# 2.5-inch SFF drive carrier tray

**Who and why**
- Data-centre technicians swap drives from the front aisle while the server runs. Each drive needs a tray that guides, plugs, locks and labels it.

**Business**
- 300,000 trays a year
- Factory cost: US$4.00 or less, lights included
- We are a server-hardware firm with our own press, moulding and assembly halls. Suppliers cover casting, extrusion, machining, plating, springs, wire, fasteners, cables and electronics.

**Must fit the drive (SFF-8201)**
- 69.85 ±0.25 mm wide, 100.45 mm long, up to 15 mm high
- M3 side holes 3.0 mm above the base, 14.0 and 90.6 mm from the connector end, 3 mm deep at most

**Must fit the bay**
- 75.8 mm wide; trays 16.1 mm apart; drive base 0.7 mm above the bottom of its space
- Guide grooves start 20 mm behind the mouth, for nominal heights of 10 mm (left) and 11.8 mm (right), with vertical play
- Drive's connector end 112 mm behind the mouth
- Left wall: opening 6 mm long, 9 mm high, 3 mm behind the mouth, with 4 mm clear beyond; the cage front beside it can take thrust
- Four sprung contacts at the right, 114.5 mm behind the mouth, 1 N each: 3.3 V (100 mA), ground, clock, data

**Targets**
- Plug and unplug a 45 N connector with 15 N by hand, driven over the last 3 mm both ways
- One-finger release at 10 N or less; the handle then presents itself
- No tools at the bay; a screwdriver is allowed on the bench
- Shut front no more than 7 mm ahead of the mouth
- Empty mass 40 g or less
- Front-to-rear air for a 7 W drive, 15 K rise at most
- Holes in the front shield 5 mm across at most; the front earths to the cage or the next tray
- Static drains before the connector mates
- Lights for activity, health, locate and do-not-remove
- Plastics to UL 94 V-0
- 500 swaps

# The design

## What the bay leaves me

Lengths y run rearward, with the drive's front end at 0.8; heights z start at the tray's underside. The bay's mouth is then at y = -10.8.

- **Sides:** the widest drive is 70.1 mm in a 75.8 mm bay, which leaves 2.85 mm a side for structure, screw heads and clearance.
- **Plugging:** 45 N against 15 N by hand needs a ratio of at least 3, over 3 mm.
- **Abuse:** someone will push 15 N on a handle whose tray is blocked. Every piece from handle to frame sees that force multiplied.
- **Air:** 7 W at 15 K needs 7 / (1.2 × 1005 × 15) = 0.39 l/s.

## Choosing the layout

| Question | Chosen | Rejected, and why |
|---|---|---|
| Body | Steel frame with moulded rails | Zinc die-cast rails: (10 + 11.8) × 100 × 2.2 mm = 4.8 cm³, or 32 g before front and handle. All plastic: needs a separate shield and earth path anyway |
| Plugging | Side-swinging cam lever, using the wall opening | Straight pull: the hand supplies all 45 N |
| Lock | Pivoted latch with a steel spring | Moulded snap arm: about 9 mm long, 1 mm thick, bent 1.2 mm, strains 1.5 × 1 × 1.2 / 9² = 2.2 %, too much for 500 swaps |
| Lamp controller | At the front, beside the LEDs | At the rear: the cable needs a supply and four lamp returns, five ways instead of four |
| Joining plastic to steel | 13 heat stakes | 13 screws: more parts and more driving time against a US$4 aim |

## A lever that plugs and unplugs

The lever turns on a 2 mm pin at the left front and swings 52°. Its hook enters the wall opening and bears on the front edge. The wall is 6.9 mm from the pin and the fingers are 50.6 mm away, so the force into the tray is 50.6 / 6.9 + 1 = 8.3 times the hand's when nearly shut. Where the hook first bites, at about 25°, its face is tilted and the ratio is about 6. The 45 N connector then takes 7 to 8 N by hand, before friction.

For unplugging, a nose on the same lever presses on the cage front. At full swing its corner lies 3.6 mm behind the mouth plane, so the tray has moved out by that much. Its arm is longest at about 44°, 8.3 mm, so unplugging takes at most 45 × 8.3 / 50.6 = 7.4 N before friction.

With the tray blocked, 15 N puts 125 N on the pin. Over lugs 12.5 mm apart, centre to centre, this bends the pin to about 360 MPa; the cold-drawn wire yields at 450 MPa. The lever's weakest plain section is beside its light window: 15 N × 11.5 mm on 3.7 × 2.7 mm gives about 40 MPa. That calls for glass-filled PBT.

## Catch, button and springs

The latch overlaps the lever's catch by 0.9 mm. The button travels 2 mm, and the hook is clear after about 1.2 mm. The button spring has 0.35 mm wire and seven coils, five working: 1.1 N/mm, so 2.6 N at rest and 4.9 N fully pressed. A torsion spring round the lever's pin throws the handle out.

## Two thicknesses of steel

The vent plate and left liner are one 0.5 mm stamping. The right liner is separate, at 0.4 mm, because it carries two sprung leaves that earth the tray. Pressed flush by 1.05 mm, a leaf bears 1.5 × 193,000 × 0.4 × 1.05 / 17.5² = 400 MPa; at 0.5 mm it would be 500, against a yield of 515.

The liners stand 70.3 mm apart. The rails add 2.2 mm a side, making 75.6 mm overall. Screw heads sink 1 mm into the rails.

## Front: air, shield and lights in one layer

The 7 mm limit makes lever, lights and latch share one depth. The lever has a narrow waist with air slots above and below, and a round window for the lens. Behind it the vent plate has 34 hexagonal holes, 2.4 mm across flats: 170 mm², or 2.3 m/s.

A foil strip wraps plate and bezel. Its fingers stand 16.5 mm high in a 16.1 mm pitch and press on the cage or on the next tray's foil landing.

The rear pads feed a four-way flat cable in a channel of the right rail. At the front an I2C driver runs the LEDs. A black cone inside the lens separates health light from activity ring.

## Pieces and processes at 300,000 a year

| Pieces | Material | Process | What it asks |
|---|---|---|---|
| Frame | Stainless 304, quarter-hard, 0.5 | Multi-slide | Pierce flat, then bend both ends |
| Right liner | Same, 0.4 | Progressive die | Bend reliefs, bare weld laps |
| Contact bracket | Stainless 304, 0.5 | Progressive die | Holes clear of the bend |
| Finger strip, side contact | Spring steel 301, 0.1 and 0.15 | Progressive dies | Generous radii, overbend |
| Rails | PC-ABS V0 | Two-plate moulds | Slots and pegs along one pull |
| Bezel | PC-ABS V0 | Moulding with slides | Even walls, draft, cored bosses |
| Lever | PBT-GF30 V0 | Moulding with slides | Cored heel and waist |
| Latch; button and lens; baffle | PA6; PC; PC-ABS, all V0 | Multi-cavity moulds | Short draws, no undercuts |
| Springs | Stainless 301 wire | Automatic coiling | Clear of solid |
| Pins | Stainless 304 wire | Cut, chamfered, knurled | Chamfered ends |
| Two boards | FR4 | Etched and placed in panels | Parts on one side |

The flat cable and the two brass rivets are bought. Four M3 × 3.5 screws are packed loose.

## Order of assembly

1. Paint the right liner's drive face through a mask; leaves and laps stay bare. Weld side contact, finger strip and right liner to the frame, and the bracket to the right liner.
2. Stake the left rail.
3. Solder cable and boards, test them, fit them from the right, stick the light board to the vent plate and rivet the pad board to its bracket.
4. Stake the right rail over the cable.
5. Lay lens, button, baffle and latch in the face-down bezel. Add lever and torsion spring, press in the pins, and stand the button spring on its peg.
6. Hold the fingers back with a comb, close bezel and frame, and stake.

## Check against the brief

| Target | Verdict |
|---|---|
| Drive and bay sizes | Met: 70.3 mm between liners for 70.1, 75.6 mm over rails in 75.8, drive's top at 0.7 + 15 = 15.7 mm in 16.1; the rails' sprung ribs against groove play are to be tested |
| Rear contacts | Met in place and current: pads 103.7 + 10.8 = 114.5 mm behind the mouth; 0.1 W / 3.3 V = 30 mA of 100 |
| 45 N with 15 N by hand | Met on ratio, 7 to 8 N in and at most 7.4 N out before friction; the force with friction and the cored hook's strength are to be tested |
| 3 mm driven travel | Met: 3.6 mm both ways |
| Release, 10 N | Met: about 5 N; the handle springs out to about 22°, where its nose meets the cage |
| No tools at the bay | Met: lever and button work by hand; the drive's screws are driven on the bench |
| Label for the drive | Not in the model yet: its place must be drawn, perhaps on the lever's 8.3 mm high waist |
| 7 mm ahead of the mouth | Met: 5.3 mm, at the button |
| 40 g | Met: 31 g |
| Air | To be tested: between 15 mm drives only 1.1 mm is left |
| Shield holes, 5 mm | Met in the vent plate: 2.8 mm across corners. Missed at both edges: the right gap to the cage runs unbroken from tray to tray, and on the left the 8.4 mm side contacts leave 16.1 - 8.4 = 7.7 mm between them |
| Front earthing | To be tested |
| Static | To be tested: the rear leaf enters the bay 80 mm before home |
| Four lights | Met in layout, brightness to be tested: activity and health in the lens, locate through the air slots, do-not-remove through the button |
| V-0 | Not shown: the moulded grades must be listed V-0 at their pieces' thinnest walls, such as the baffle's 1 mm; the bought cable's PET is to be confirmed |
| 500 swaps | To be tested |
| US$4.00 | Not costed; stakes, spot welds, stamped steel and the four-way cable serve it |

Trade-offs I accept:
- Screws draw the rails onto the drive, so a loaded tray has 0.4 to 0.9 mm of side play.
- The drive screws engage only 1.8 to 1.9 mm.
- The activity ring lights as a whole.

Two gaps I don't accept: the right side has no earthing contact near the front, where its first leaf touches only at y = 34.5, and the left side's contact is too short; both may leak. Before release, both flanges of the frame need sprung contacts to the cage that leave no opening over 5 mm, even between trays, and the rails must open for them, on the right clear of cable and stakes. The model doesn't have these changes yet: it still has the short left contact and none near the front on the right.

Also open: with the narrowest drive a leaf may be pressed only 0.15 mm. Its force there must be worked out with the tolerances of tray and bay, and the leaf reshaped if it can lose touch.

design.py (build123d, millimetres) builds the pieces and their assembly, and ends with product, the parts list, where each made piece names the folder of its shop programs. Its other words: bodies: what moves as one, the first standing still; joins: how the copies of a body hold; joints: a tree, each at 0 in the pose drawn; holds_by: the pair that keeps a setting, or hand, or load; flexible: thin and springy; stops: copies that meet at the end of a range; followers: pushed along until they touch; springs: their two ends; order: each copy with the way it comes from, and how far; show: about six seconds of the product at work; set: formed after fitting; part_of: the larger machine; yearly: how many are made in a year; spec: the ratings, loads, sizes and flows of such a product; tools: tool points with their payload.

FILE: design.py
"""Hot-swap carrier for a 2.5-inch drive, with its lever open. y runs from the vent plate into the bay."""
from math import asin, copysign, cos, degrees, pi, radians, sin, tan

from build123d import *


# Drive seat, to SFF-8201
DRIVE_W, DRIVE_L = 69.85, 100.45
DRIVE_Y = 0.8  # the drive's front end: air leaves the vents through the gap ahead of it
SHEET, BEND_R, LINER_T = 0.5, 0.6, 0.4
PAD_X, PAD_D, PAD_H = 61.72 / 2, 4, 0.3  # pads on the ledge, under the drive's bottom holes, keep its edge out of the liner's bend
SCREWS = [(DRIVE_Y + DRIVE_L - from_connector, LINER_T + PAD_H + 3) for from_connector in (90.6, 14)]  # M3 side holes (y, z)
SCREW_HOLE = 3.4
SCREW_HEAD = 4.5  # four M3 x 3.5 are packed loose: they enter the drive less than 2, and their heads, 0.8 high, lie within the rails' edges
HEIGHT = 15.5
MID = HEIGHT / 2
LINER_X = (DRIVE_W + 0.35) / 2
DRAFT, PLAY = 0.5, 0.2

# The bay is the maker's own: 75.8 wide, with trays 16.1 apart. Its mouth lies at y = -10.8, and 3 behind this
# the left wall has an opening for the lever's hook, 6 long and 9 high

# Rails: (y, z) in their side view
RAIL_IN, RAIL_T = LINER_X + SHEET, 2.2
RAIL_OUT = RAIL_IN + RAIL_T
RAIL_LOW, LEFT_TOP, RIGHT_TOP, BLOCK_TOP = 1.2, 11.2, 13, 15.1
BLOCK_LOW, BLOCK_END, RAMP_END = 2, 5, 8.5
LEFT_END, PRONG_END, RIGHT_END, NOSE, FLOOR = 97.5, 100, 99, 4.5, 1.2
HEAD_R = SCREW_HEAD / 2 + 0.25
GUARD_Y, GUARD_Z, GUARD_X = (104, 105), (6.4, 10.5), 34.4  # the right rail's nose leads into the bay and hooks round the flex tail
BOW_Y, BOW_R, BOW_RISE, BOW_T, BOW_SLOT, BOW_ANGLE, GROOVE_Y = 23.5, 45, 0.9, 1.05, 1, 18, 17.2
FORK_ROOT, FORK_SLOTS = 94, [(81, 7.6, 9.2), (91.2, 3.6, 5.2)]  # start of the groove, its lower and upper edge
BEVEL, BEVEL_Y, TIP_STEP = 0.5, 34, 0.3
WINDOW, BAR_Y, HORN_LOW = (-0.2, 5.5, 3.8, 13), -1.4, 3.1
HORN = [(-RAIL_OUT, BAR_Y), (-RAIL_OUT, -2.2), (-35, -4.6), (-33.9, -4.6), (-33.9, -2.4), (-RAIL_IN, BAR_Y)]

# Heat stakes: the right rail's lie flush in countersinks; the bezel's and the left rail's have full heads
PEG_D, PEG_HOLE, PEG_POINT, SINK_D = 2, 2.1, 0.4, 2.6
SINK = (SINK_D - PEG_HOLE) / 2
LEFT_PEGS = [(y, (RAIL_LOW + LEFT_TOP) / 2) for y in (22, 49, 76)]
HEAD_D, DIMPLE_D, DIMPLE_H = 3.2, 4, 0.7  # the left liner's dimples are as deep as a head is high
FRONT_PEGS = [(3.3, 4.8), (3.3, 10.9)]
REAR_PEGS = [(93.5, 4.8), (96.5, 10.9)]

# Steel frame, right liner and contact bracket
PLATE_Y, PLATE_LOW, FLANGE_END, LEFT_LINER_END = -0.2, 0.5, 7.5, 94
VENT_AF, VENT_PITCH, VENT_X, VENT_COLUMNS, VENT_ROWS, HEEL_VENT_X = 2.4, 3, -13.1, 6, 5, -27.4
LINER_START, LINER_TOP, LEDGE_X, LEDGE_HOLE = 0.5, 13.2, 27.2, (30.3, 34)
LEAF_ROOTS, LEAF_WINDOW, LEAF_Z = (17, 51.5), (32, 2.7, 6.7), (3.4, 6)
LEAF_L, LEAF_CREST, LEAF_RISE, LEAF_TIP, LEAF_R = 26.5, 17.5, 3.8, 1.9, 22
TAB_Y, TAB_W, TAB_Z, RELIEF = 80, 3, 12.5, 0.7
BRACKET_Y, BRACKET_X, BRACKET_START, NECK_Z = 102.4, 34.2, 91, (5.2, 12.4)
RIVETS, RIVET_D, TOOLING_HOLE = [(30.9, 12.3), (29.9, 5.6)], 1.4, (32.1, 4.2)

# EMI fingers
FOIL, FOIL_R = 0.1, 0.4
STRIP_X, STRIP_TAB_X, STRIP_LIP = (-32.3, 35), -33.4, 14.5
STRAPS, LANDING_Y = [(-24.4, -22), (0, 9), (24, 33)], -11  # the strip runs down the vent plate and under the bezel, where the next tray's fingers land
FINGER_ROOT, FINGER_CREST, FINGER_TIP, FINGER_RISE, FINGER_R = -2.6, -6.8, -11.7, 1.1, 6
SLOT_X, SLOT_PITCH, SLOTS, SLOT_W, END_SLITS = 3, 5.15, 11, 1.7, (-27.6, 33)
REAR_ROW, FRONT_ROW, NOTCH_Y, SLIT = (-2, -0.9), (-4.8, -3.8), -8.8, 0.3
CONTACT_T, CONTACT_W, CONTACT_Z, CONTACT_PITCH = 0.15, 8.4, 8.4, 3
CONTACT_CREST, CONTACT_FLANK, CONTACT_TIP, BAR_ROOM = (-RAIL_OUT - 0.35, 2.6), 24, -1.6, 1.15  # flat flanks ride over the edges of the hook's opening
CONTACT_ROOT, CONTACT_KNEE = [(x, CONTACT_CREST[1] + way * (x - CONTACT_CREST[0]) / tan(radians(CONTACT_FLANK)))
                              for x, way in ((-RAIL_IN - CONTACT_T / 2, 1), (-RAIL_IN - BAR_ROOM + CONTACT_T / 2, -1))]
CONTACT_END, CONTACT_CORNER = 9.4, 2.4

# Bezel
BACK, FRONT, EDGE, WALL = PLATE_Y - SHEET, -15.3, -12.4, 1.3
BEZEL_LEFT, BLOCK_X, LUG_R = -33.6, 22.7, 2.2
POST_X, POST_Y = (-24.4, -21.7), -9  # stops the open lever
HOUSING_X, HOUSING_Y, HOUSING_WALL = (2.5, 17.6), -8.5, 1.2
BLOCK_BACK = FRONT + 1.7
PIVOT, LATCH_PIVOT, PIN_D, PIN_L, PIN_HOLE = (-31, -11.5), (19.9, -3.8), 2, 15, 1.98
PIN_CHAMFER, KNURL_L, PIN_PLAY = 0.3, 2.5, 0.1
LUG_T, LUG_X, CORING = 3, -28, (-32.3, -28.3, -6.5, -2.2)  # the lugs that carry the lever's pin, and the pocket behind each
BOSS_W, BOSS_Z = 3.8, 3.45
BOSSES = [(-30.3, 6.4, -8.5), (LATCH_PIVOT[0], BOSS_W, -7)]  # x, width and front end
BEZEL_PEGS = [(x, MID + side * 5.35) for x in (*CORING[:2], LATCH_PIVOT[0]) for side in (-1, 1)]

# Lever, about its pivot and mid-height
OPEN, OVERTRAVEL = 52, 0.2
FACE = FRONT - PIVOT[1]
LEVER_X, WAIST_X, WAIST_H, SHOULDER = (-8.2, 53.3), (6.3, 32.4), 8.3, 3.6
PLATE_T, RING_T, WAIST_T, WAIST_WALL, WINDOW_D = 1.3, 2.7, (6, 4.5), 1.7, 11.6
STEP_X, GROOVE_X, HUB_D = -5, 50.6, 4.6
NOSE_PROUD = 0.7
NOSE_BACK = [(LEVER_X[0], FACE + 0.3), (-5.5, FACE + 2.9)]  # a bevel: the nose's tip meets the front of the bay, and levers the tray out by 3.6
HEEL = [(-5.5, 3.7), (-10.2, 3.7), (-9.8, 4.6), (-6.6, 8.1), (-4.2, 9.5), (-1.45, 9.5), (2.2, 6.65)]  # cam hook, which picks the tray up 4 from home, and stop face
HEEL_POCKET = [(-4.1, -2.5), (-4.1, 5.1), (-7.5, 5.1), (-5.7, 7), (-3.8, 8.1), (-1.9, 8.1), (1.1, 5.7), (3.7, 0.4), (4.9, 0.4), (4.9, -2.5)]
CATCH_X, CATCH_T, CATCH_H, CATCH_END, BARB_Y, BARB = 48.7, 1.4, 12, 2.9, 1.2, 1.1
CATCH_LEAD = (2, 1.2)  # chamfers on the catch's ends steer it between the bezel's walls
COIL_D, COIL_WIRE, COIL_PITCH, COIL_TURNS, COIL_PRELOAD, LEGS = 3, 0.35, 0.37, 4, 25, (3.4, 8.6)
COIL_SINK = 1.6  # the coil lies in the heel, on top of the hub

# Latch, about its pivot, button and lens
LATCH_SWING, LATCH_HUB, LATCH_ARM, LATCH_NOSE, LATCH_HOOK = 13.5, 2, (0.65, 2.25), -8.4, (-0.6, -6.75)
TAIL_Y, TAIL_END, TAIL_TOP = (-5.2, -3.6), 11.6, 7  # the red lamp shines over the tail into the button
BUTTON_X, BUTTON_W, BUTTON_H, BUTTON_PROUD, TRAVEL = 29.3, 9.2, 10.8, 0.8, 2
BUTTON_LEG, LEG_REACH, STEM_D, STEM_Z = (5, 1.6), 6.15, 2.2, 5.9
SPRING_Z, SPRING_D, SPRING_WIRE, SPRING_COILS, SPRING_FREE = 5.2, 3.2, 0.35, 7, 9
SPRING_FITTED = BACK - LATCH_PIVOT[1] - TAIL_Y[1]
LENS_X, LENS_D, LENS_TUBE, LENS_BORE, LED_ROOM = 10.8, 10.2, 11, 8.4, 1.2
LENS_FOOT, KEYWAY = (2.4, 1.15), 0.8  # the feet sit in keyways of the bezel
BAFFLE_D, BAFFLE_WALL, BAFFLE_L = (5.6, 7.6), 1, 12.1

BOARD_T, BOARD_X, BOARD_H = 0.8, (-3.3, 35), 12.4
PAD_BOARD_H = 14.5
SEAT = BACK - BOARD_T
LENS_SHOULDER = SEAT - HOUSING_Y - HOUSING_WALL
FLEX_T, FLEX_W, FLEX_PITCH, FLEX_Z, FLEX_ENDS = 0.15, 2.5, 0.5, 8.45, (32.6, 32.5)
FLEX_CHANNEL = 0.8


def side(x):
    """Sketch plane (y, z) that faces +x."""
    return Plane.YZ.offset(x)


def front(y):
    """Sketch plane (x, z) that faces the aisle."""
    return Plane.XZ.offset(-y)


def panel(u0, u1, v0, v1, radius=0, mode=Mode.ADD):
    """A rectangle by its edges, in the open sketch."""
    with Locations(((u0 + u1) / 2, (v0 + v1) / 2)):
        size = abs(u1 - u0), abs(v1 - v0)
        RectangleRounded(*size, radius, mode=mode) if radius else Rectangle(*size, mode=mode)


def outline(*points, mode=Mode.ADD):
    """A polygon in the open sketch, whichever way round its corners are given."""
    area = sum(a[0] * b[1] - a[1] * b[0] for a, b in zip(points, points[1:] + points[:1]))
    Polygon(*(points if area > 0 else points[::-1]), align=None, mode=mode)


def bent(points, radii, thickness):
    """The section of a strip along its middle line, with these inside radii."""
    with BuildSketch() as section:
        with BuildLine():
            FilletPolyline(*points, radius=[r + thickness / 2 for r in radii])
        trace(line_width=thickness)
    return Sketch([f if f.normal_at().Z > 0 else -f for f in section.faces()])


def stake(length, staked):
    """A peg along z: melted flush into its countersink, or as moulded with the same volume."""
    r, small, large = PEG_D / 2, PEG_HOLE / 2, SINK_D / 2
    extra = SINK * ((small**2 + small * large + large**2) / 3 / r**2 - 1)
    tip = [(r, length - SINK), (small, length - SINK), (large, length), (0, length)] if staked else [(r, length + extra), (0, length + extra)]
    with BuildPart() as peg:
        with BuildSketch(Plane.XZ):
            outline((0, 0), (r, 0), *tip)
        revolve(axis=Axis.Z)
    return peg.part


def headed_stake(staked):
    """A peg along z with a flat head behind the sheet, or as moulded, pointed and with the same volume."""
    r, head, top = PEG_D / 2, HEAD_D / 2, SHEET + DIMPLE_H
    length = SHEET + (DIMPLE_H * head**2 + PEG_POINT**2 * (r - PEG_POINT / 3)) / r**2
    tip = [(r, SHEET), (head, SHEET), (head, top), (0, top)] if staked else [(r, length - PEG_POINT), (r - PEG_POINT, length), (0, length)]
    with BuildPart() as peg:
        with BuildSketch(Plane.XZ):
            outline((0, 0), (r, 0), *tip)
        revolve(axis=Axis.Z)
    return peg.part


def dimples(x, mode):
    """The shape of the left liner's dimples, standing outward from the plane x."""
    with Locations(*on_side(x - DIMPLE_H / 2, -1, LEFT_PEGS)):
        Cone(DIMPLE_D / 2 + DIMPLE_H, DIMPLE_D / 2, DIMPLE_H, mode=mode)


def on_side(x, toward, places):
    """Places (y, z) on the plane x, with their axis along +x or -x."""
    return [Plane((x, y, z), z_dir=(toward, 0, 0)).location for y, z in places]


def bow(edge, way):
    """A sprung rib on a rail's edge, with the slot that frees it."""
    centre = (BOW_Y, edge + way * (BOW_RISE - BOW_R))
    with BuildSketch() as rib:
        with Locations(centre):
            Circle(BOW_R)
        panel(0, 2 * BOW_Y, edge, edge + way * BOW_R, mode=Mode.INTERSECT)
    add(rib.sketch)
    with BuildLine() as path:
        CenterArc(centre, BOW_R - BOW_T - BOW_SLOT / 2, way * 90 - BOW_ANGLE / 2, BOW_ANGLE)
    SlotArc(path.edge(), BOW_SLOT, mode=Mode.SUBTRACT)


def screw_seats(x, way):
    """Seats of the drive screws, from a rail's outer face x: an arch for the head and a hole for the shank."""
    with BuildPart() as seats:
        with BuildSketch(side(x)), Locations(*[(y, z - HEAD_R) for y, z in SCREWS]):
            SlotCenterToCenter(2 * HEAD_R, 2 * HEAD_R, rotation=90)
        extrude(amount=way * (RAIL_T - FLOOR))
        with BuildSketch(side(x)), Locations(*SCREWS):
            Circle(SCREW_HOLE / 2)
        extrude(amount=way * RAIL_T)
    return seats.part


def contact_room():
    """The side contact's room inside the left rail."""
    bar, root = -RAIL_IN - BAR_ROOM, -RAIL_IN - CONTACT_T - 0.05
    with BuildPart() as room:
        with BuildSketch(Plane.XY.offset(WINDOW[2])):
            outline((-RAIL_IN, BAR_Y), (bar, BAR_Y), (bar, CONTACT_KNEE[1] - 0.1), (CONTACT_CREST[0] - CONTACT_T, CONTACT_CREST[1]),
                    (root, CONTACT_ROOT[1] + 0.1), (root, CONTACT_END + 0.1), (-RAIL_IN, CONTACT_END + 0.1))
        extrude(amount=WINDOW[3] - WINDOW[2])
    return room.part


def make_left_rail(staked=True):
    tip, _, prong = FORK_SLOTS[0]
    with BuildPart() as rail:
        with BuildSketch(side(-RAIL_OUT)):
            outline((BAR_Y, BLOCK_LOW), (BLOCK_END - 1, BLOCK_LOW), (BLOCK_END, RAIL_LOW), (LEFT_END - NOSE, RAIL_LOW), (LEFT_END, RAIL_LOW + 1.3), (LEFT_END, prong),
                    (PRONG_END, prong), (PRONG_END, prong + 1), (LEFT_END - NOSE, LEFT_TOP), (RAMP_END, LEFT_TOP), (BLOCK_END, BLOCK_TOP), (BAR_Y, BLOCK_TOP))
            bow(LEFT_TOP, 1)
            bow(RAIL_LOW, -1)
            panel(*WINDOW, mode=Mode.SUBTRACT)
            for _, low, high in FORK_SLOTS:
                panel(FORK_ROOT, LEFT_END, low, high, mode=Mode.SUBTRACT)
        extrude(amount=RAIL_T)
        with BuildSketch(side(-RAIL_OUT)):  # grooves that run out into the fork
            for start, low, high in FORK_SLOTS:
                panel(start, LEFT_END, low, high)
        extrude(amount=RAIL_T - FLOOR, mode=Mode.SUBTRACT)
        with BuildSketch(side(-RAIL_OUT)):  # the upper prong is set back
            panel(tip, PRONG_END, prong, LEFT_TOP)
        extrude(amount=TIP_STEP, mode=Mode.SUBTRACT)
        with BuildSketch(front(tip)):  # bevel along the upper edge
            outline((-RAIL_OUT, LEFT_TOP - BEVEL), (BEVEL - RAIL_OUT, LEFT_TOP), (-RAIL_OUT, LEFT_TOP))
        extrude(amount=tip - BEVEL_Y, mode=Mode.SUBTRACT)
        with BuildSketch(side(-RAIL_OUT)):  # cross groove between the bows
            panel(GROOVE_Y, GROOVE_Y + 1.2, RAIL_LOW + 1.1, LEFT_TOP - 1.1)
        extrude(amount=0.6, mode=Mode.SUBTRACT)
        with BuildSketch():  # lead-in
            outline((-RAIL_OUT, FORK_ROOT), (-RAIL_IN - FLOOR, PRONG_END), (-RAIL_OUT, PRONG_END))
        extrude(amount=HEIGHT, mode=Mode.SUBTRACT)
        add(screw_seats(-RAIL_OUT, 1), mode=Mode.SUBTRACT)
        add(contact_room(), mode=Mode.SUBTRACT)
        for low, high in ((BLOCK_LOW, HORN_LOW), (WINDOW[3], BLOCK_TOP)):
            with BuildSketch(Plane.XY.offset(low)):
                outline(*HORN)
            extrude(amount=high - low)
        dimples(-RAIL_IN, Mode.SUBTRACT)
        with Locations(*on_side(-RAIL_IN - DIMPLE_H, 1, LEFT_PEGS)):
            add(headed_stake(staked))
    return rail.part


def make_right_rail(staked=True):
    start, channel = BACK + PLAY, (FLEX_Z - FLEX_W / 2 - 0.1, FLEX_Z + FLEX_W / 2 + 0.1)
    with BuildPart() as rail:
        with BuildSketch(side(RAIL_IN)):
            outline((start, RAIL_LOW), (RIGHT_END - NOSE, RAIL_LOW), (RIGHT_END, RAIL_LOW + 1), (RIGHT_END, NECK_Z[0]), (GUARD_Y[1], GUARD_Z[0]), (GUARD_Y[1], GUARD_Z[1]),
                    (RIGHT_END, NECK_Z[1]), (RIGHT_END - NOSE, RIGHT_TOP), (RAMP_END, RIGHT_TOP), (BLOCK_END, BLOCK_TOP), (start, BLOCK_TOP))
            bow(RIGHT_TOP, 1)
            for root in LEAF_ROOTS:
                panel(root + 0.5, root + LEAF_L + 1, LEAF_WINDOW[1], channel[0], mode=Mode.SUBTRACT)
            panel(TAB_Y - TAB_W / 2 - PLAY, TAB_Y + TAB_W / 2 + PLAY, TAB_Z, HEIGHT, mode=Mode.SUBTRACT)
        extrude(amount=RAIL_T)
        with BuildSketch(side(RAIL_IN)):  # seats of the two steel flanges and of the tab's bend
            panel(start, FLANGE_END + PLAY, 0, HEIGHT)
            panel(BRACKET_START - PLAY, GUARD_Y[0], 0, HEIGHT)
            panel(TAB_Y - TAB_W / 2 - PLAY, TAB_Y + TAB_W / 2 + PLAY, TAB_Z - BEND_R, HEIGHT)
        extrude(amount=SHEET, mode=Mode.SUBTRACT)
        with BuildSketch(side(RAIL_IN)):  # channel of the flex tail
            panel(start, GUARD_Y[0], *channel)
        extrude(amount=FLEX_CHANNEL, mode=Mode.SUBTRACT)
        with BuildSketch(side(GUARD_X)):
            panel(*GUARD_Y, *GUARD_Z)
        extrude(amount=RAIL_IN - GUARD_X)
        with BuildSketch():  # lead-in
            outline((RAIL_OUT, RIGHT_END - NOSE), (RAIL_OUT - 0.4, GUARD_Y[0]), (RAIL_OUT - 1, GUARD_Y[1]), (RAIL_OUT, GUARD_Y[1]))
        extrude(amount=HEIGHT, mode=Mode.SUBTRACT)
        add(screw_seats(RAIL_OUT, -1), mode=Mode.SUBTRACT)
        with Locations(*on_side(RAIL_IN + SHEET, -1, FRONT_PEGS + REAR_PEGS)):
            add(stake(SHEET + LINER_T, staked))
    return rail.part


def make_frame():
    """Vent plate and left liner in one stamping, with a flange that the right liner is welded to."""
    left, right, y = -LINER_X - SHEET / 2, RAIL_IN + SHEET / 2, PLATE_Y - SHEET / 2
    with BuildPart() as frame:
        with BuildSketch():
            add(bent([(left, LEFT_LINER_END), (left, y), (right, y), (right, FLANGE_END)], [BEND_R] * 2, SHEET))
        extrude(amount=BLOCK_TOP)
        with BuildSketch(side(0)):
            outline((BACK, PLATE_LOW), (FLANGE_END, PLATE_LOW), (FLANGE_END, RAIL_LOW), (LEFT_LINER_END - 2, RAIL_LOW), (LEFT_LINER_END, RAIL_LOW + 2), (LEFT_LINER_END, LEFT_TOP - 2),
                    (LEFT_LINER_END - 2, LEFT_TOP), (RAMP_END, LEFT_TOP), (BLOCK_END, BLOCK_TOP), (BACK, BLOCK_TOP))
            with Locations(*SCREWS):
                Circle(SCREW_HOLE / 2, mode=Mode.SUBTRACT)
        extrude(amount=RAIL_OUT, both=True, mode=Mode.INTERSECT)
        with BuildSketch(front(BACK)), GridLocations(2 * RAIL_IN, 0, 2, 1):  # the corners end with the rails' blocks
            RectangleRounded(2.6, 2 * BLOCK_LOW, 0.5)
        extrude(amount=BACK - FLANGE_END, mode=Mode.SUBTRACT)
        with BuildSketch(front(PLATE_Y)):
            for row in range(VENT_ROWS):
                with Locations((VENT_X + row % 2 * VENT_PITCH / 2, MID + (row - (VENT_ROWS - 1) / 2) * VENT_PITCH * sin(pi / 3))):
                    with GridLocations(VENT_PITCH, 0, VENT_COLUMNS, 1):
                        RegularPolygon(VENT_AF / 2, 6, major_radius=False, rotation=90)
            with Locations((HEEL_VENT_X, MID)), GridLocations(VENT_PITCH, VENT_PITCH + 0.6, 2, 2):  # behind the heel
                RegularPolygon(VENT_AF / 2, 6, major_radius=False, rotation=90)
            with Locations(*BEZEL_PEGS):
                Circle(PEG_HOLE / 2)
        extrude(amount=SHEET, mode=Mode.SUBTRACT)
        with BuildSketch(side(RAIL_IN)), Locations(*FRONT_PEGS):
            Circle(PEG_HOLE / 2)
        extrude(amount=SHEET, mode=Mode.SUBTRACT)
        dimples(-RAIL_IN, Mode.ADD)
        dimples(-LINER_X, Mode.SUBTRACT)
        with BuildSketch(side(-LINER_X)), Locations(*LEFT_PEGS):
            Circle(PEG_HOLE / 2)
        extrude(amount=-RAIL_T, mode=Mode.SUBTRACT)
    return frame.part

def make_right_liner():
    t, x, face = LINER_T, RAIL_IN - LINER_T / 2, RAIL_IN - LINER_T
    with BuildPart() as liner:
        with BuildSketch(front(RIGHT_END)):
            add(bent([(LEDGE_X, t / 2), (x, t / 2), (x, LINER_TOP)], [t], t))
        extrude(amount=RIGHT_END - LINER_START)
        with BuildSketch():  # the ledge runs on to the bracket
            panel(LEDGE_X, BRACKET_X, RIGHT_END, BRACKET_Y - 0.1)
        extrude(amount=t)
        with BuildSketch(), Locations(LEDGE_HOLE):
            Circle(1.4)
        extrude(amount=t, mode=Mode.SUBTRACT)
        for z, mode in ((t, Mode.ADD), (0, Mode.SUBTRACT)):  # the drive's pads
            with Locations(*[(PAD_X, y, z + PAD_H / 2) for y, _ in SCREWS]):
                Cone(PAD_D / 2 + PAD_H, PAD_D / 2, PAD_H, mode=mode)
        with BuildSketch(side(face)):
            for root in LEAF_ROOTS:
                panel(root, root + LEAF_WINDOW[0], *LEAF_WINDOW[1:], radius=0.3)
            panel(TAB_Y - TAB_W / 2 - RELIEF, TAB_Y + TAB_W / 2 + RELIEF, TAB_Z - 1, HEIGHT, radius=0.3)
            with Locations(*SCREWS):
                Circle(SCREW_HOLE / 2)
        extrude(amount=t, mode=Mode.SUBTRACT)
        with BuildSketch(Plane.XY.offset(LEAF_Z[0])):  # bare leaves that press on the bay's wall and earth the tray as it slides in
            for root in LEAF_ROOTS:
                add(bent([(x, root), (x, root + 1.5), (x + LEAF_RISE, root + LEAF_CREST), (x + LEAF_TIP, root + LEAF_L)], [2, LEAF_R], t))
        extrude(amount=LEAF_Z[1] - LEAF_Z[0])
        with BuildSketch(front(TAB_Y)):  # tab that lies in the rail's notch
            add(bent([(x, TAB_Z - 1), (x, TAB_Z + t / 2), (RAIL_OUT - 0.4, TAB_Z + t / 2)], [BEND_R], t))
        extrude(amount=TAB_W / 2, both=True)
        with Locations(*on_side(face, -1, FRONT_PEGS + REAR_PEGS)):
            CounterSinkHole(PEG_HOLE / 2, SINK_D / 2, t, 90)
    return liner.part


def make_contact_bracket():
    x, y = RAIL_IN + SHEET / 2, BRACKET_Y + SHEET / 2
    with BuildPart() as bracket:
        with BuildSketch():
            add(bent([(LEDGE_X, y), (x, y), (x, BRACKET_START)], [BEND_R], SHEET))
        extrude(amount=HEIGHT)
        with BuildSketch(front(y + SHEET)):
            panel(LEDGE_X, BRACKET_X, 0, HEIGHT, radius=0.8)
            panel(BRACKET_X, RAIL_OUT, *NECK_Z)
            with Locations(*RIVETS):
                Circle(RIVET_D / 2 + 0.05, mode=Mode.SUBTRACT)
            with Locations(TOOLING_HOLE):
                Circle(0.5, mode=Mode.SUBTRACT)
        extrude(amount=y + SHEET - BRACKET_START, mode=Mode.INTERSECT)
        with BuildSketch(side(RAIL_IN)):  # flange, welded behind the liner
            panel(BRACKET_START, RIGHT_END - 2, 2.8, RIGHT_TOP, radius=0.4)
        extrude(amount=SHEET)
        with BuildSketch(side(RAIL_IN)), Locations(*REAR_PEGS):
            Circle(PEG_HOLE / 2)
        extrude(amount=SHEET, mode=Mode.SUBTRACT)
    return bracket.part


def make_finger_strip():
    y, z = PLATE_Y + FOIL / 2, HEIGHT + FOIL / 2
    with BuildPart() as strip:
        with BuildSketch(side(STRIP_TAB_X)):
            add(bent([(LANDING_Y, FOIL / 2), (y, FOIL / 2), (y, z), (FINGER_ROOT, z), (FINGER_CREST, z + FINGER_RISE), (FINGER_TIP, z - FOIL)], [FOIL_R] * 3 + [FINGER_R], FOIL))
        extrude(amount=STRIP_X[1] - STRIP_TAB_X)
        with BuildSketch(Plane.XY.offset(HEIGHT - 0.1)):
            with Locations((SLOT_X, 0)), GridLocations(SLOT_PITCH, 0, SLOTS, 1):
                for row in (REAR_ROW, FRONT_ROW, (NOTCH_Y, FRONT)):
                    panel(-SLOT_W / 2, SLOT_W / 2, *row, radius=FOIL)
                panel(-SLOT_W / 2, SLIT - SLOT_W / 2, sum(FRONT_ROW) / 2, FRONT)
            for x in END_SLITS:
                for row in (REAR_ROW, (FRONT_ROW[1], FRONT)):
                    panel(x - SLIT, x + SLIT, *row, radius=FOIL)
            panel(STRIP_TAB_X, STRIP_X[0], FRONT_ROW[0], FRONT)
            panel(STRIP_X[0], STRIP_X[0] + SLOT_W, *REAR_ROW, radius=FOIL)
        extrude(amount=2 * FINGER_RISE, mode=Mode.SUBTRACT)
        with BuildSketch(front(y)):  # between its lips, only the straps for the spot welds stay
            panel(-RAIL_IN, RAIL_IN, HEIGHT - STRIP_LIP, STRIP_LIP)
            for x0, x1 in STRAPS:
                panel(x0, x1, 0, HEIGHT, mode=Mode.SUBTRACT)
            with Locations(*BEZEL_PEGS):  # room for the stakes' heads
                Rectangle(HEAD_D + PLAY, HEAD_D + PLAY)
        extrude(amount=FOIL, both=True, mode=Mode.SUBTRACT)
    return strip.part


def make_side_contact():
    """Three arched fingers; their tips bear on the bar ahead of the left rail's window."""
    half, band = CONTACT_W / 2, CONTACT_END - CONTACT_CORNER
    with BuildPart() as contact:
        with BuildSketch():
            add(bent([(CONTACT_ROOT[0], CONTACT_END), CONTACT_ROOT, CONTACT_CREST, CONTACT_KNEE, (CONTACT_KNEE[0], CONTACT_TIP)], [0.6, 1.2, 0.6], CONTACT_T))
        extrude(amount=half, both=True)
        with BuildSketch(side(-RAIL_IN)):
            with GridLocations(0, CONTACT_PITCH, 1, 2):
                panel(CONTACT_TIP - 1, band - 0.5, -0.2, 0.2)
            for way in (-1, 1):  # the root clears the drive screw and the rail's ramp
                outline((band, way * half), (CONTACT_END, way * half), (CONTACT_END, way * (half - CONTACT_CORNER)))
        extrude(amount=-2 * RAIL_T, mode=Mode.SUBTRACT)
    return contact.part


def bezel_rooms():
    """The lens housing and the button's chamber, both open to the rear."""
    with BuildPart() as rooms:
        with BuildSketch(front(SEAT)):
            panel(HOUSING_X[0] + HOUSING_WALL, HOUSING_X[1] - 1, WALL, HEIGHT - WALL, radius=0.6)
        extrude(amount=LENS_SHOULDER - KEYWAY, taper=DRAFT)
        with BuildSketch(front(SEAT)), Locations((LENS_X, MID)):
            Rectangle(LENS_FOOT[0] + 2 * PLAY, 2 * (LEG_REACH + PLAY))
        extrude(amount=LENS_SHOULDER, taper=DRAFT)
        with BuildSketch(front(SEAT)):
            panel(BLOCK_X - 0.15, RAIL_OUT - WALL, WALL, HEIGHT - WALL)
        extrude(amount=SEAT - BLOCK_BACK, taper=DRAFT)
    return rooms.part


def lug_pocket(way):
    """Cores the boss behind the upper or lower lug, from outside."""
    with BuildPart() as pocket:
        with BuildSketch(Plane.XY.offset(HEIGHT)):
            panel(*CORING, radius=0.6)
        extrude(amount=WALL - BOSS_Z, taper=DRAFT)
    return pocket.part if way > 0 else pocket.part.mirror(Plane.XY.offset(MID))


def make_bezel(staked=True):
    px, py = PIVOT
    lug = (px - LUG_R * sin(radians(OPEN)), py - LUG_R * cos(radians(OPEN)))
    flank = (BEZEL_LEFT + 0.1, lug[1] + (lug[0] - BEZEL_LEFT - 0.1) * sin(radians(OPEN)) / cos(radians(OPEN)))
    with BuildPart() as bezel:
        with BuildSketch():
            outline((BEZEL_LEFT, BACK), flank, lug, (px + 0.5, py - LUG_R + 0.07), (px + 3.5, EDGE), (BLOCK_X - 0.1, EDGE), (BLOCK_X, FRONT), (RAIL_OUT, FRONT), (RAIL_OUT, BACK))
            with Locations(PIVOT):
                Circle(LUG_R)
        extrude(amount=HEIGHT)
        with BuildSketch(front(BACK)):
            panel(-RAIL_OUT, RAIL_OUT, FOIL, HEIGHT)
        extrude(amount=BACK - FRONT, taper=DRAFT, mode=Mode.INTERSECT)
        chamfer(bezel.faces().sort_by(Axis.Y)[0].edges().sort_by(Axis.X)[1:], 0.5)
        for x, wall in ((LUG_X, WALL - 0.12), (-RAIL_OUT, LUG_T)):  # the lever's bay, and the heel's between the lugs
            with BuildSketch(front(FRONT)):
                panel(x, BLOCK_X, wall, HEIGHT - wall)
            extrude(amount=FRONT - SEAT, taper=DRAFT, mode=Mode.SUBTRACT)
        with BuildSketch(front(BACK)):  # the board's seat
            panel(-RAIL_OUT, RAIL_OUT - WALL, WALL, HEIGHT - WALL)
        extrude(amount=BOARD_T, mode=Mode.SUBTRACT)
        for (x0, x1), y in ((POST_X, POST_Y), (HOUSING_X, HOUSING_Y)):
            with BuildSketch(front(SEAT)):
                panel(x0, x1, WALL / 2, HEIGHT - WALL / 2)
            extrude(amount=SEAT - y, taper=DRAFT)
        add(bezel_rooms(), mode=Mode.SUBTRACT)
        for x, width, y in BOSSES:  # they carry the pegs and keep heel and latch at mid-height
            with BuildSketch(front(BACK)), Locations((x, MID)), GridLocations(0, HEIGHT - BOSS_Z - WALL / 2, 1, 2):
                Rectangle(width, BOSS_Z - WALL / 2)
            extrude(amount=BACK - y, taper=DRAFT)
        add([lug_pocket(1), lug_pocket(-1)], mode=Mode.SUBTRACT)
        with BuildSketch(front(BLOCK_BACK)), Locations((BUTTON_X, MID)):  # guides of the button's legs
            with GridLocations(BUTTON_LEG[0] + 2 * PLAY + 1.2, HEIGHT - 2.8, 2, 2):
                Rectangle(1.2, 1.4)
        extrude(amount=BLOCK_BACK - SEAT, taper=DRAFT)
        with BuildSketch(front(BLOCK_BACK)), Locations((BUTTON_X, MID)):
            RectangleRounded(BUTTON_W + 2 * PLAY, BUTTON_H + 2 * PLAY, 0.6)
        extrude(amount=BLOCK_BACK - FRONT, mode=Mode.SUBTRACT)
        with BuildSketch(front(HOUSING_Y)), Locations((LENS_X, MID)):
            Circle((LENS_TUBE + PLAY) / 2)
        extrude(amount=-HOUSING_WALL - KEYWAY, mode=Mode.SUBTRACT)
        with BuildSketch(), Locations(PIVOT, LATCH_PIVOT):  # the pins' knurled ends are pressed in
            Circle(PIN_HOLE / 2)
        extrude(amount=HEIGHT, mode=Mode.SUBTRACT)
        with Locations(*[Location((x, BACK, z), (-90, 0, 0)) for x, z in BEZEL_PEGS]):
            add(headed_stake(staked))
    return bezel.part


def lever_channel():
    """The two pockets that core the waist from behind."""
    length = (WAIST_X[1] - WAIST_X[0] - 1) / 2
    with BuildPart() as channel:
        with BuildSketch(front(FACE + WAIST_T[0] + 0.5)), Locations((sum(WAIST_X) / 2, 0)), GridLocations(length + 1, 0, 2, 1):
            RectangleRounded(length, WAIST_H - 2 * WAIST_WALL, 0.8)
        extrude(amount=WAIST_T[0] + 0.5 - WAIST_WALL, taper=DRAFT)
    return channel.part


def make_lever():
    (x0, x1), (w0, w1), ahead = LEVER_X, WAIST_X, FACE - 1.5
    top, waist, barb = HEIGHT / 2 - 0.1, WAIST_H / 2, CATCH_X + CATCH_T
    upper = [(min(HEEL)[0] - 1, top), (w0 - SHOULDER, top), (w0, waist), (w1, waist), (w1 + SHOULDER, top), (x1, top)]
    with BuildPart() as lever:
        with BuildSketch():  # front plate, thicker round the window
            outline((x0, ahead), (x1, ahead), (x1, FACE + RING_T), (w1 - 1, FACE + RING_T), (w1 - 1, FACE + PLATE_T), (x0 + 1.2, FACE + PLATE_T), NOSE_BACK[0])
        extrude(amount=HEIGHT / 2, both=True, taper=DRAFT)
        with BuildSketch() as plan:  # heel and waist
            outline((x0, ahead), *NOSE_BACK, *HEEL, (4.5, FACE + WAIST_T[0]),
                    ((w0 + w1) / 2 + 2, FACE + WAIST_T[0]), (w1 + 1, FACE + WAIST_T[1]), (w1 + SHOULDER, FACE + RING_T - 0.2), (w1 + SHOULDER, ahead))
            fillet(plan.vertices().filter_by(lambda v: v.X < -5 and v.Y > -1), 0.5)
        mirror(extrude(amount=-waist, taper=DRAFT), about=Plane.XY)
        with BuildSketch():  # catch, with its lead-in
            outline((CATCH_X, ahead), (barb, ahead), (barb, BARB_Y), (barb + BARB, BARB_Y), (barb + BARB, BARB_Y + 0.3), (barb + 0.1, CATCH_END), (CATCH_X, CATCH_END))
        extrude(amount=CATCH_H / 2, both=True, taper=DRAFT)
        with BuildSketch(side(CATCH_X - 1)):
            for end in (-CATCH_H / 2, CATCH_H / 2):
                outline((CATCH_END - CATCH_LEAD[0], end), (CATCH_END, end), (CATCH_END, end - copysign(CATCH_LEAD[1], end)))
        extrude(amount=CATCH_T + BARB + 2, mode=Mode.SUBTRACT)
        with BuildSketch(front(FACE)):
            outline(*upper, *[(x, -z) for x, z in upper[::-1]])
            with Locations((LENS_X - PIVOT[0], 0)):
                Circle(WINDOW_D / 2, mode=Mode.SUBTRACT)
        extrude(amount=-HEIGHT, mode=Mode.INTERSECT)
        rim = lever.faces().sort_by(Axis.Y)[0].outer_wire().edges()
        chamfer([e for e in rim if x0 + 1 < e.center().X < x1 - 1], 0.4)
        with BuildSketch():  # the nose stands proud of the face
            outline((x0, FACE + 0.2), (x0, FACE - NOSE_PROUD), (x0 + 1, FACE - NOSE_PROUD), (STEP_X, FACE), (STEP_X, FACE + 0.5), (x0 + 1, FACE + 0.5))
        extrude(amount=top, both=True)
        with BuildSketch():  # groove at the tip
            outline((GROOVE_X - 1.2, FACE - 0.5), (GROOVE_X + 1.2, FACE - 0.5), (GROOVE_X + 0.3, FACE + 0.45), (GROOVE_X - 0.3, FACE + 0.45))
        extrude(amount=HEIGHT, both=True, mode=Mode.SUBTRACT)
        with BuildSketch(front(FACE)), Locations((GROOVE_X, 0)), GridLocations(0, 2 * top, 1, 2):  # the groove runs over both edges
            Rectangle(1.4, 1)
        extrude(amount=-RING_T, mode=Mode.SUBTRACT)
        add(lever_channel(), mode=Mode.SUBTRACT)
        with BuildSketch(Plane.XY.offset(waist)) as pocket:  # cored round the hub from above and below
            outline(*HEEL_POCKET)
            with Locations((0, FACE)):
                SlotCenterToCenter(-2 * FACE, HUB_D, rotation=90, mode=Mode.SUBTRACT)
            fillet(pocket.vertices().filter_by(lambda v: v.Y < -1 or v.X < -6), 0.4)
        upper_core = extrude(amount=0.8 - waist, taper=DRAFT, mode=Mode.SUBTRACT)
        mirror(upper_core, about=Plane.XY, mode=Mode.SUBTRACT)
        with BuildSketch(Plane.XY.offset(waist)):  # the coil's seat
            panel(-HUB_D / 2 - 0.5, HUB_D / 2 + 0.5, FACE + PLATE_T, HUB_D / 2 + 0.1)
        extrude(amount=-COIL_SINK, taper=DRAFT, mode=Mode.SUBTRACT)
        Cylinder((PIN_D + PIN_PLAY) / 2, HEIGHT, mode=Mode.SUBTRACT)
    return lever.part


def make_latch():
    """A bell crank: the button pushes its tail, and the hook swings off the lever's catch."""
    (left, right), (hook_x, hook_y) = LATCH_ARM, LATCH_HOOK
    with BuildPart() as latch:
        with BuildSketch(Plane.XY.offset(SPRING_Z - MID)) as plan:
            outline((0, 0), (left, -2.5), (left, hook_y), (hook_x, hook_y), (hook_x, hook_y - 0.3), (left, LATCH_NOSE), (right, LATCH_NOSE), (right, TAIL_Y[0] - 0.8),
                    (right + 0.8, TAIL_Y[0]), (TAIL_END, TAIL_Y[0]), (TAIL_END, TAIL_Y[1]), (right + 1.2, TAIL_Y[1]), (right, TAIL_Y[1] + 1.2), (LATCH_HUB - 0.1, 0))
            Circle(LATCH_HUB)
        extrude(amount=WAIST_H / 2 + MID - SPRING_Z, taper=DRAFT)
        extrude(plan.sketch, amount=MID - SPRING_Z - WAIST_H / 2, taper=DRAFT)
        with BuildSketch(Plane.XY.offset(TAIL_TOP - MID)):
            panel(right + 1.3, TAIL_END + 1, LATCH_NOSE, 0)
        extrude(amount=MID, taper=-DRAFT, mode=Mode.SUBTRACT)
        with BuildSketch(front(TAIL_Y[1] - 0.5)), Locations((BUTTON_X - LATCH_PIVOT[0], SPRING_Z - MID)):  # the spring stands snugly on this peg
            Circle(SPRING_D / 2 - SPRING_WIRE - 0.05)
        extrude(amount=-2.2)
        Cylinder((PIN_D + PLAY) / 2, HEIGHT, mode=Mode.SUBTRACT)
    return latch.part


def make_button():
    """Its face looks along +z; z = 0 is the shoulder that stops it in the bezel."""
    depth, (leg_w, leg_t) = BLOCK_BACK - FRONT + BUTTON_PROUD, BUTTON_LEG
    reach = LATCH_PIVOT[1] + TAIL_Y[0] - BLOCK_BACK
    with BuildPart() as button:
        with BuildSketch():
            RectangleRounded(BUTTON_W, BUTTON_H, 0.5)
        extrude(amount=depth, taper=DRAFT)
        chamfer(button.edges().group_by(Axis.Z)[-1], 0.3)
        with BuildSketch():
            RectangleRounded(BUTTON_W - 2.4, BUTTON_H - 2.4, 0.6)
        extrude(amount=depth - 1.3, taper=DRAFT, mode=Mode.SUBTRACT)
        with BuildSketch(), GridLocations(0, 2 * LEG_REACH - leg_t, 1, 2):
            Rectangle(leg_w, leg_t)
        extrude(amount=BLOCK_BACK - SEAT + TRAVEL, taper=DRAFT)
        with BuildSketch(Plane.XY.offset(depth - 1.3)), Locations((0, STEM_Z - MID)):
            Circle(STEM_D / 2)
        extrude(amount=1.3 - depth - reach, taper=DRAFT)
        fillet(button.edges().filter_by(GeomType.CIRCLE).filter_by(lambda e: abs(e.center().Z + reach) < 0.01), 0.9)
    return button.part


def make_lens():
    """A light-guide tube on two feet; z = 0 is the light board."""
    shoulder, face, r = LENS_SHOULDER, SEAT - FRONT, LENS_D / 2
    tube, bore = LENS_TUBE / 2, LENS_BORE / 2
    with BuildPart() as lens:
        with BuildSketch(Plane.XZ):
            with BuildLine():
                Polyline((0, face - 1.5), (bore - 0.3, face - 1.6), (bore, LED_ROOM), (tube - 0.06, LED_ROOM), (tube, shoulder), (tube - 0.06, face - 3), (r, face - 2.7),
                         (r - 0.03, face - 0.6), (r - 0.4, face - 0.2), (r - 1.4, face - 0.2), (r - 1.55, face - 0.35), (r - 1.7, face - 0.2))
                TangentArc((0, face), (r - 1.7, face - 0.2), tangent=(1, 0))
                Line((0, face), (0, face - 1.5))
            make_face()
        revolve(axis=Axis.Z)
        with BuildSketch(Plane.XY.offset(shoulder)), GridLocations(0, 2 * LEG_REACH - LENS_FOOT[1], 1, 2):
            Rectangle(*LENS_FOOT)
        extrude(amount=-shoulder, taper=DRAFT)
    return lens.part


def make_baffle():
    """A black cone in the lens that parts the health lamp from the activity ring"""
    rear, ahead = (d / 2 for d in BAFFLE_D)
    with BuildPart() as baffle:
        with BuildSketch(Plane.XZ):
            outline((rear - BAFFLE_WALL, 0), (rear, 0), (ahead, BAFFLE_L - 1), (ahead, BAFFLE_L), (ahead - BAFFLE_WALL, BAFFLE_L))
        revolve(axis=Axis.Z)
    return baffle.part


def make_light_board():
    with BuildPart() as board:
        with BuildSketch():
            panel(*BOARD_X, -BOARD_H / 2, BOARD_H / 2, radius=0.5)
            with Locations((LATCH_PIVOT[0], 0)), GridLocations(0, HEIGHT, 1, 2):
                RectangleRounded(BOSS_W + 2 * PLAY, 2 * (BOSS_Z + PLAY), 0.5, mode=Mode.SUBTRACT)
            with Locations((BUTTON_X, SPRING_Z - MID)):  # seat of the button spring
                Circle(SPRING_D / 2 + 0.3, mode=Mode.SUBTRACT)
        extrude(amount=BOARD_T)
    return board.part


def make_pad_board():
    """Gold pads for the backplane's sprung contacts"""
    with BuildPart() as board:
        with BuildSketch():
            panel(-BRACKET_X, -LEDGE_X, MID - PAD_BOARD_H / 2, MID + PAD_BOARD_H / 2, radius=0.8)
            with Locations(*[(-x, z) for x, z in RIVETS]):
                Circle(RIVET_D / 2 + 0.05, mode=Mode.SUBTRACT)
        extrude(amount=BOARD_T)
    return board.part

def make_flex_tail():
    x, ahead, behind = RAIL_IN + (SHEET + FLEX_CHANNEL) / 2, SEAT - FLEX_T / 2, BRACKET_Y + SHEET + BOARD_T + FLEX_T / 2
    with BuildPart() as flex:
        with BuildSketch():
            add(bent([(FLEX_ENDS[0], ahead), (x, ahead), (x, behind), (FLEX_ENDS[1], behind)], [1, 1], FLEX_T))
        extrude(amount=FLEX_W / 2, both=True)
    return flex.part


# The torsion spring's legs lie on the lever's plate and on the bezel's post: their angles from +x
LEVER_LEG = -OPEN - degrees(asin((-FACE - PLATE_T - (COIL_D + COIL_WIRE) / 2) / LEGS[0]))
POST_LEG = degrees(asin((POST_Y - PIVOT[1] - (COIL_D + COIL_WIRE) / 2) / LEGS[1]))
COIL_ANGLE = 360 * COIL_TURNS + LEVER_LEG - POST_LEG + 180
COIL_Z, COIL_H = MID + WAIST_H / 2 + COIL_WIRE / 2 + 0.05, COIL_PITCH * COIL_ANGLE / 360
POST_TIP = Vector(*PIVOT, COIL_Z) + Vector(LEGS[1], COIL_D / 2).rotate(Axis.Z, POST_LEG)
LEVER_TIP = Vector(*PIVOT, COIL_Z - COIL_H) + Vector(LEGS[0], -COIL_D / 2).rotate(Axis.Z, LEVER_LEG)


def make_lever_spring():
    """The leg on the post lies along +x at z = 0, and the coil hangs below it."""
    with BuildPart() as spring:
        with BuildLine(mode=Mode.PRIVATE):
            coil = Helix(COIL_PITCH, COIL_H, COIL_D / 2, lefthand=True).rotate(Axis.X, 180).rotate(Axis.Z, 90)
        with BuildSketch(Plane(coil @ 0, z_dir=coil % 0)):
            Circle(COIL_WIRE / 2)
        sweep(path=coil, is_frenet=True)
        for end, length in zip(spring.faces().filter_by(GeomType.PLANE).sort_by(Axis.Z), LEGS):
            extrude(end, amount=length, dir=Vector(*tuple(end.normal_at())[:2]).normalized())
    return spring.part


def make_button_spring():
    with BuildPart() as spring:
        with BuildSketch():
            Circle(SPRING_D / 2)
            Circle(SPRING_D / 2 - SPRING_WIRE, mode=Mode.SUBTRACT)
        extrude(amount=SPRING_FITTED)
    return spring.part


def make_pin():
    """The knurl at its upper end stands 0.06 over the diameter and is drawn plain"""
    with BuildPart() as pin:
        Cylinder(PIN_D / 2, PIN_L, align=(Align.CENTER, Align.CENTER, Align.MIN))
        chamfer(pin.edges().filter_by(GeomType.CIRCLE), PIN_CHAMFER)
    return pin.part


def make_rivet():
    grip, head, high = SHEET + BOARD_T, 1.75 * RIVET_D / 2, 0.6 * RIVET_D
    with BuildPart() as rivet:
        with BuildSketch(Plane.XZ):
            with BuildLine():
                TangentArc((0, high), (head, 0), tangent=(1, 0))
                Polyline((head, 0), (RIVET_D / 2, 0), (RIVET_D / 2, -grip), (head, -grip))
                TangentArc((0, -grip - high), (head, -grip), tangent=(1, 0))
                Line((0, -grip - high), (0, high))
            make_face()
        revolve(axis=Axis.Z)
    return rivet.part


if __name__ == "__main__":
    pin, rivet, facing = make_pin(), make_rivet(), (90, 0, 0)
    assembly = Compound(children=[
        Location() * make_frame(),  # Frame-1
        Location() * make_right_liner(),  # Right liner-1
        Location() * make_contact_bracket(),  # Contact bracket-1
        Location() * make_left_rail(),  # Left rail-1
        Location() * make_right_rail(),  # Right rail-1
        Location() * make_bezel(),  # Bezel-1
        Location() * make_finger_strip(),  # Finger strip-1
        Location((0, 0, CONTACT_Z)) * make_side_contact(),  # Side contact-1
        Location((*PIVOT, MID), (0, 0, -OPEN)) * make_lever(),  # Lever-1
        Location((*PIVOT, COIL_Z), (0, 0, POST_LEG)) * make_lever_spring(),  # Lever spring-1
        Location((*LATCH_PIVOT, MID)) * make_latch(),  # Latch-1
        *[Location((*at, MID - PIN_L / 2)) * pin for at in (PIVOT, LATCH_PIVOT)],  # Pin
        Location((BUTTON_X, BLOCK_BACK, MID), facing) * make_button(),  # Button-1
        Location((BUTTON_X, BACK, SPRING_Z), facing) * make_button_spring(),  # Button spring-1
        Location((LENS_X, SEAT, MID), facing) * make_lens(),  # Lens-1
        Location((LENS_X, SEAT, MID), facing) * make_baffle(),  # Baffle-1
        Location((0, BACK, MID), facing) * make_light_board(),  # Light board-1
        Location((0, BRACKET_Y + SHEET, 0), (90, 180, 0)) * make_pad_board(),  # Pad board-1
        Location((0, 0, FLEX_Z)) * make_flex_tail(),  # Flex tail-1
        *[Location((x, BRACKET_Y, z), facing) * rivet for x, z in RIVETS],  # Rivet
    ])

HOUSING_PLASTIC = {"material": "PC-ABS V0", "finish": "black plastic"}
STAINLESS = {"material": "stainless steel 304", "finish": "stainless steel"}
SPRING_STEEL = {"material": "stainless spring steel 301", "finish": "stainless steel"}
product = {
    "name": "2.5-inch hot-swap drive carrier",
    "yearly": 300000,
    "part_of": "server",
    "pieces": {
        "Frame": {"folder": "frame", **STAINLESS},  # this and the right liner are quarter-hard strip, yield 515 MPa
        "Right liner": {"folder": "right_liner", **STAINLESS, "inside": "#1488d8 paint"},
        "Contact bracket": {"folder": "contact_bracket", **STAINLESS},
        "Left rail": {"folder": "left_rail", **HOUSING_PLASTIC, "set": True},
        "Right rail": {"folder": "right_rail", **HOUSING_PLASTIC, "set": True},
        "Bezel": {"folder": "bezel", **HOUSING_PLASTIC, "set": True},
        "Finger strip": {"folder": "finger_strip", **SPRING_STEEL, "flexible": True},
        "Side contact": {"folder": "side_contact", **SPRING_STEEL, "flexible": True},
        "Lever": {"folder": "lever", "material": "PBT-GF30 V0", "finish": "black plastic"},
        "Lever spring": {"folder": "lever_spring", **SPRING_STEEL},
        "Latch": {"folder": "latch", "material": "PA6 V0", "finish": "black plastic"},
        "Pin": {"folder": "pin", **STAINLESS},  # cold-drawn wire, yield 450 MPa
        "Button": {"folder": "button", "material": "PC V0", "finish": "#a82c40 translucent plastic"},
        "Button spring": {"folder": "button_spring", **SPRING_STEEL},
        "Lens": {"folder": "lens", "material": "PC V0", "finish": "dark grey clear plastic"},
        "Baffle": {"folder": "baffle", **HOUSING_PLASTIC},
        "Light board": {"folder": "light_board", "material": "FR4", "finish": "#a8641c plastic"},
        "Pad board": {"folder": "pad_board", "material": "FR4", "finish": "#a8641c plastic"},
        "Flex tail": {"bought": "flat flexible cable, 4 ways at 0.5 mm, 112 long, 0.5 A", "material": "PET", "finish": "#a8641c plastic", "grams": 0.1, "flexible": True},
        "Rivet": {"bought": f"RIVET {RIVET_D}x{SHEET + BOARD_T}", "material": "brass C260", "finish": "brass"},
    },
    "bodies": {"tray": ["Frame-1"], "lever": ["Lever-1"], "latch": ["Latch-1"], "button": ["Button-1"]},
    "joins": [
        ["Bezel-1", "Frame-1", "stake"], ["Left rail-1", "Frame-1", "stake"],
        ["Right rail-1", "Right liner-1", "stake"],
        ["Right liner-1", "Frame-1", "weld"], ["Contact bracket-1", "Right liner-1", "weld"],  # four laser spots in each lap, round the stakes' holes
        ["Finger strip-1", "Frame-1", "weld"], ["Side contact-1", "Frame-1", "weld"],
        ["Pin-1", "Bezel-1", "press"], ["Pin-2", "Bezel-1", "press"],
        ["Flex tail-1", "Light board-1", "solder"], ["Flex tail-1", "Pad board-1", "solder"],
        ["Light board-1", "Frame-1", "glue"],  # by its self-adhesive back
    ],
    "joints": [
        {"name": "button", "type": "slide", "on": "tray", "moves": "button", "at": [BUTTON_X, FRONT, MID], "axis": [0, 1, 0], "range": [0, TRAVEL]},
        {"name": "latch", "type": "hinge", "on": "tray", "moves": "latch", "at": [*LATCH_PIVOT, MID], "axis": [0, 0, 1], "range": [0, LATCH_SWING]},
        {"name": "lever", "type": "hinge", "on": "tray", "moves": "lever", "at": [*PIVOT, MID], "axis": [0, 0, 1], "range": [0, OPEN + OVERTRAVEL], "holds_by": ["Latch-1", "Lever-1"]},
    ],
    "followers": [{"joint": "latch", "between": ["Latch-1", "Button-1", "Lever-1"], "toward": -1}],
    "stops": [
        {"joint": "lever", "at": 0, "between": ["Lever-1", "Bezel-1"]},
        {"joint": "lever", "at": OPEN + OVERTRAVEL, "between": ["Lever-1", "Bezel-1"]},
        {"joint": "button", "at": 0, "between": ["Button-1", "Bezel-1"]},
        {"joint": "button", "at": TRAVEL, "between": ["Button-1", "Light board-1"]},
    ],
    "springs": [
        {"copy": "Button spring-1", "from": ["tray", [BUTTON_X, BACK, SPRING_Z]], "to": ["latch", [BUTTON_X, BACK - SPRING_FITTED, SPRING_Z]]},
        {"copy": "Lever spring-1", "from": ["tray", POST_TIP], "to": ["lever", LEVER_TIP]},
    ],
    "order": [
        {"put": ["Frame-1"]},
        {"put": ["Side contact-1"], "from": [-1, 0, 0], "travel": 10},
        {"put": ["Finger strip-1"], "from": [0, 1, 0], "travel": 110},
        {"put": ["Right liner-1"], "from": [0, 1, 0], "travel": 110},
        {"put": ["Contact bracket-1"], "from": [0, 1, 0], "travel": 20},
        {"put": ["Left rail-1"], "from": [-1, 0, 0], "travel": 10},
        {"group": "circuit", "steps": [  # soldered and tested before it is fitted
            {"put": ["Flex tail-1"]},
            {"put": ["Light board-1", "Pad board-1"], "from": [-1, 0, 0], "travel": 10}]},
        {"put": ["@circuit"], "from": [1, 0, 0], "travel": 45},
        {"put": ["Rivet-1", "Rivet-2"], "from": [0, -1, 0], "travel": 15},
        {"put": ["Right rail-1"], "from": [1, 0, 0], "travel": 10},
        {"group": "handle", "steps": [
            {"put": ["Lever-1"]},
            {"put": ["Lever spring-1"], "from": [0, 0, 1], "travel": 10}]},
        {"group": "front", "steps": [  # the bezel lies face down, so that all that is laid in it stays there
            {"put": ["Bezel-1"]},
            {"put": ["Lens-1", "Button-1"], "from": [0, 1, 0], "travel": 20},
            {"put": ["Baffle-1", "Latch-1"], "from": [0, 1, 0], "travel": 20},
            {"put": ["@handle"], "from": [0, -1, 0], "travel": 20},
            {"put": ["Pin-1", "Pin-2"], "from": [0, 0, 1], "travel": 20},
            {"put": ["Button spring-1"], "from": [0, 1, 0], "travel": 20}]},
        {"put": ["@front"], "from": [0, -1, 0], "travel": 20},  # a comb holds the finger strip open for the bezel meanwhile
    ],
    "show": [
        {"move": {"lever": OPEN}, "seconds": 2},
        {"light": True, "seconds": 1.5},
        {"move": {"button": TRAVEL}, "seconds": 0.7},
        {"move": {"lever": 0}, "seconds": 1},
        {"move": {"button": 0}, "seconds": 0.6},
    ],
    "spec": {
        "grams": 31, "volts": 3.3, "watts": 0.1,
        "mates": [["Right liner-1", "drive 2.5 bay"]],
        "swap": {"pull": [0, -1, 0], "grip": "Lever-1", "release": "button", "tools": False},
        "air": {"in": [0, -1, 0], "watts": 7, "rise": 15},
        "loads": [{"joint": "lever", "newtons": 15}, {"joint": "button", "newtons": 10}],
    },
}
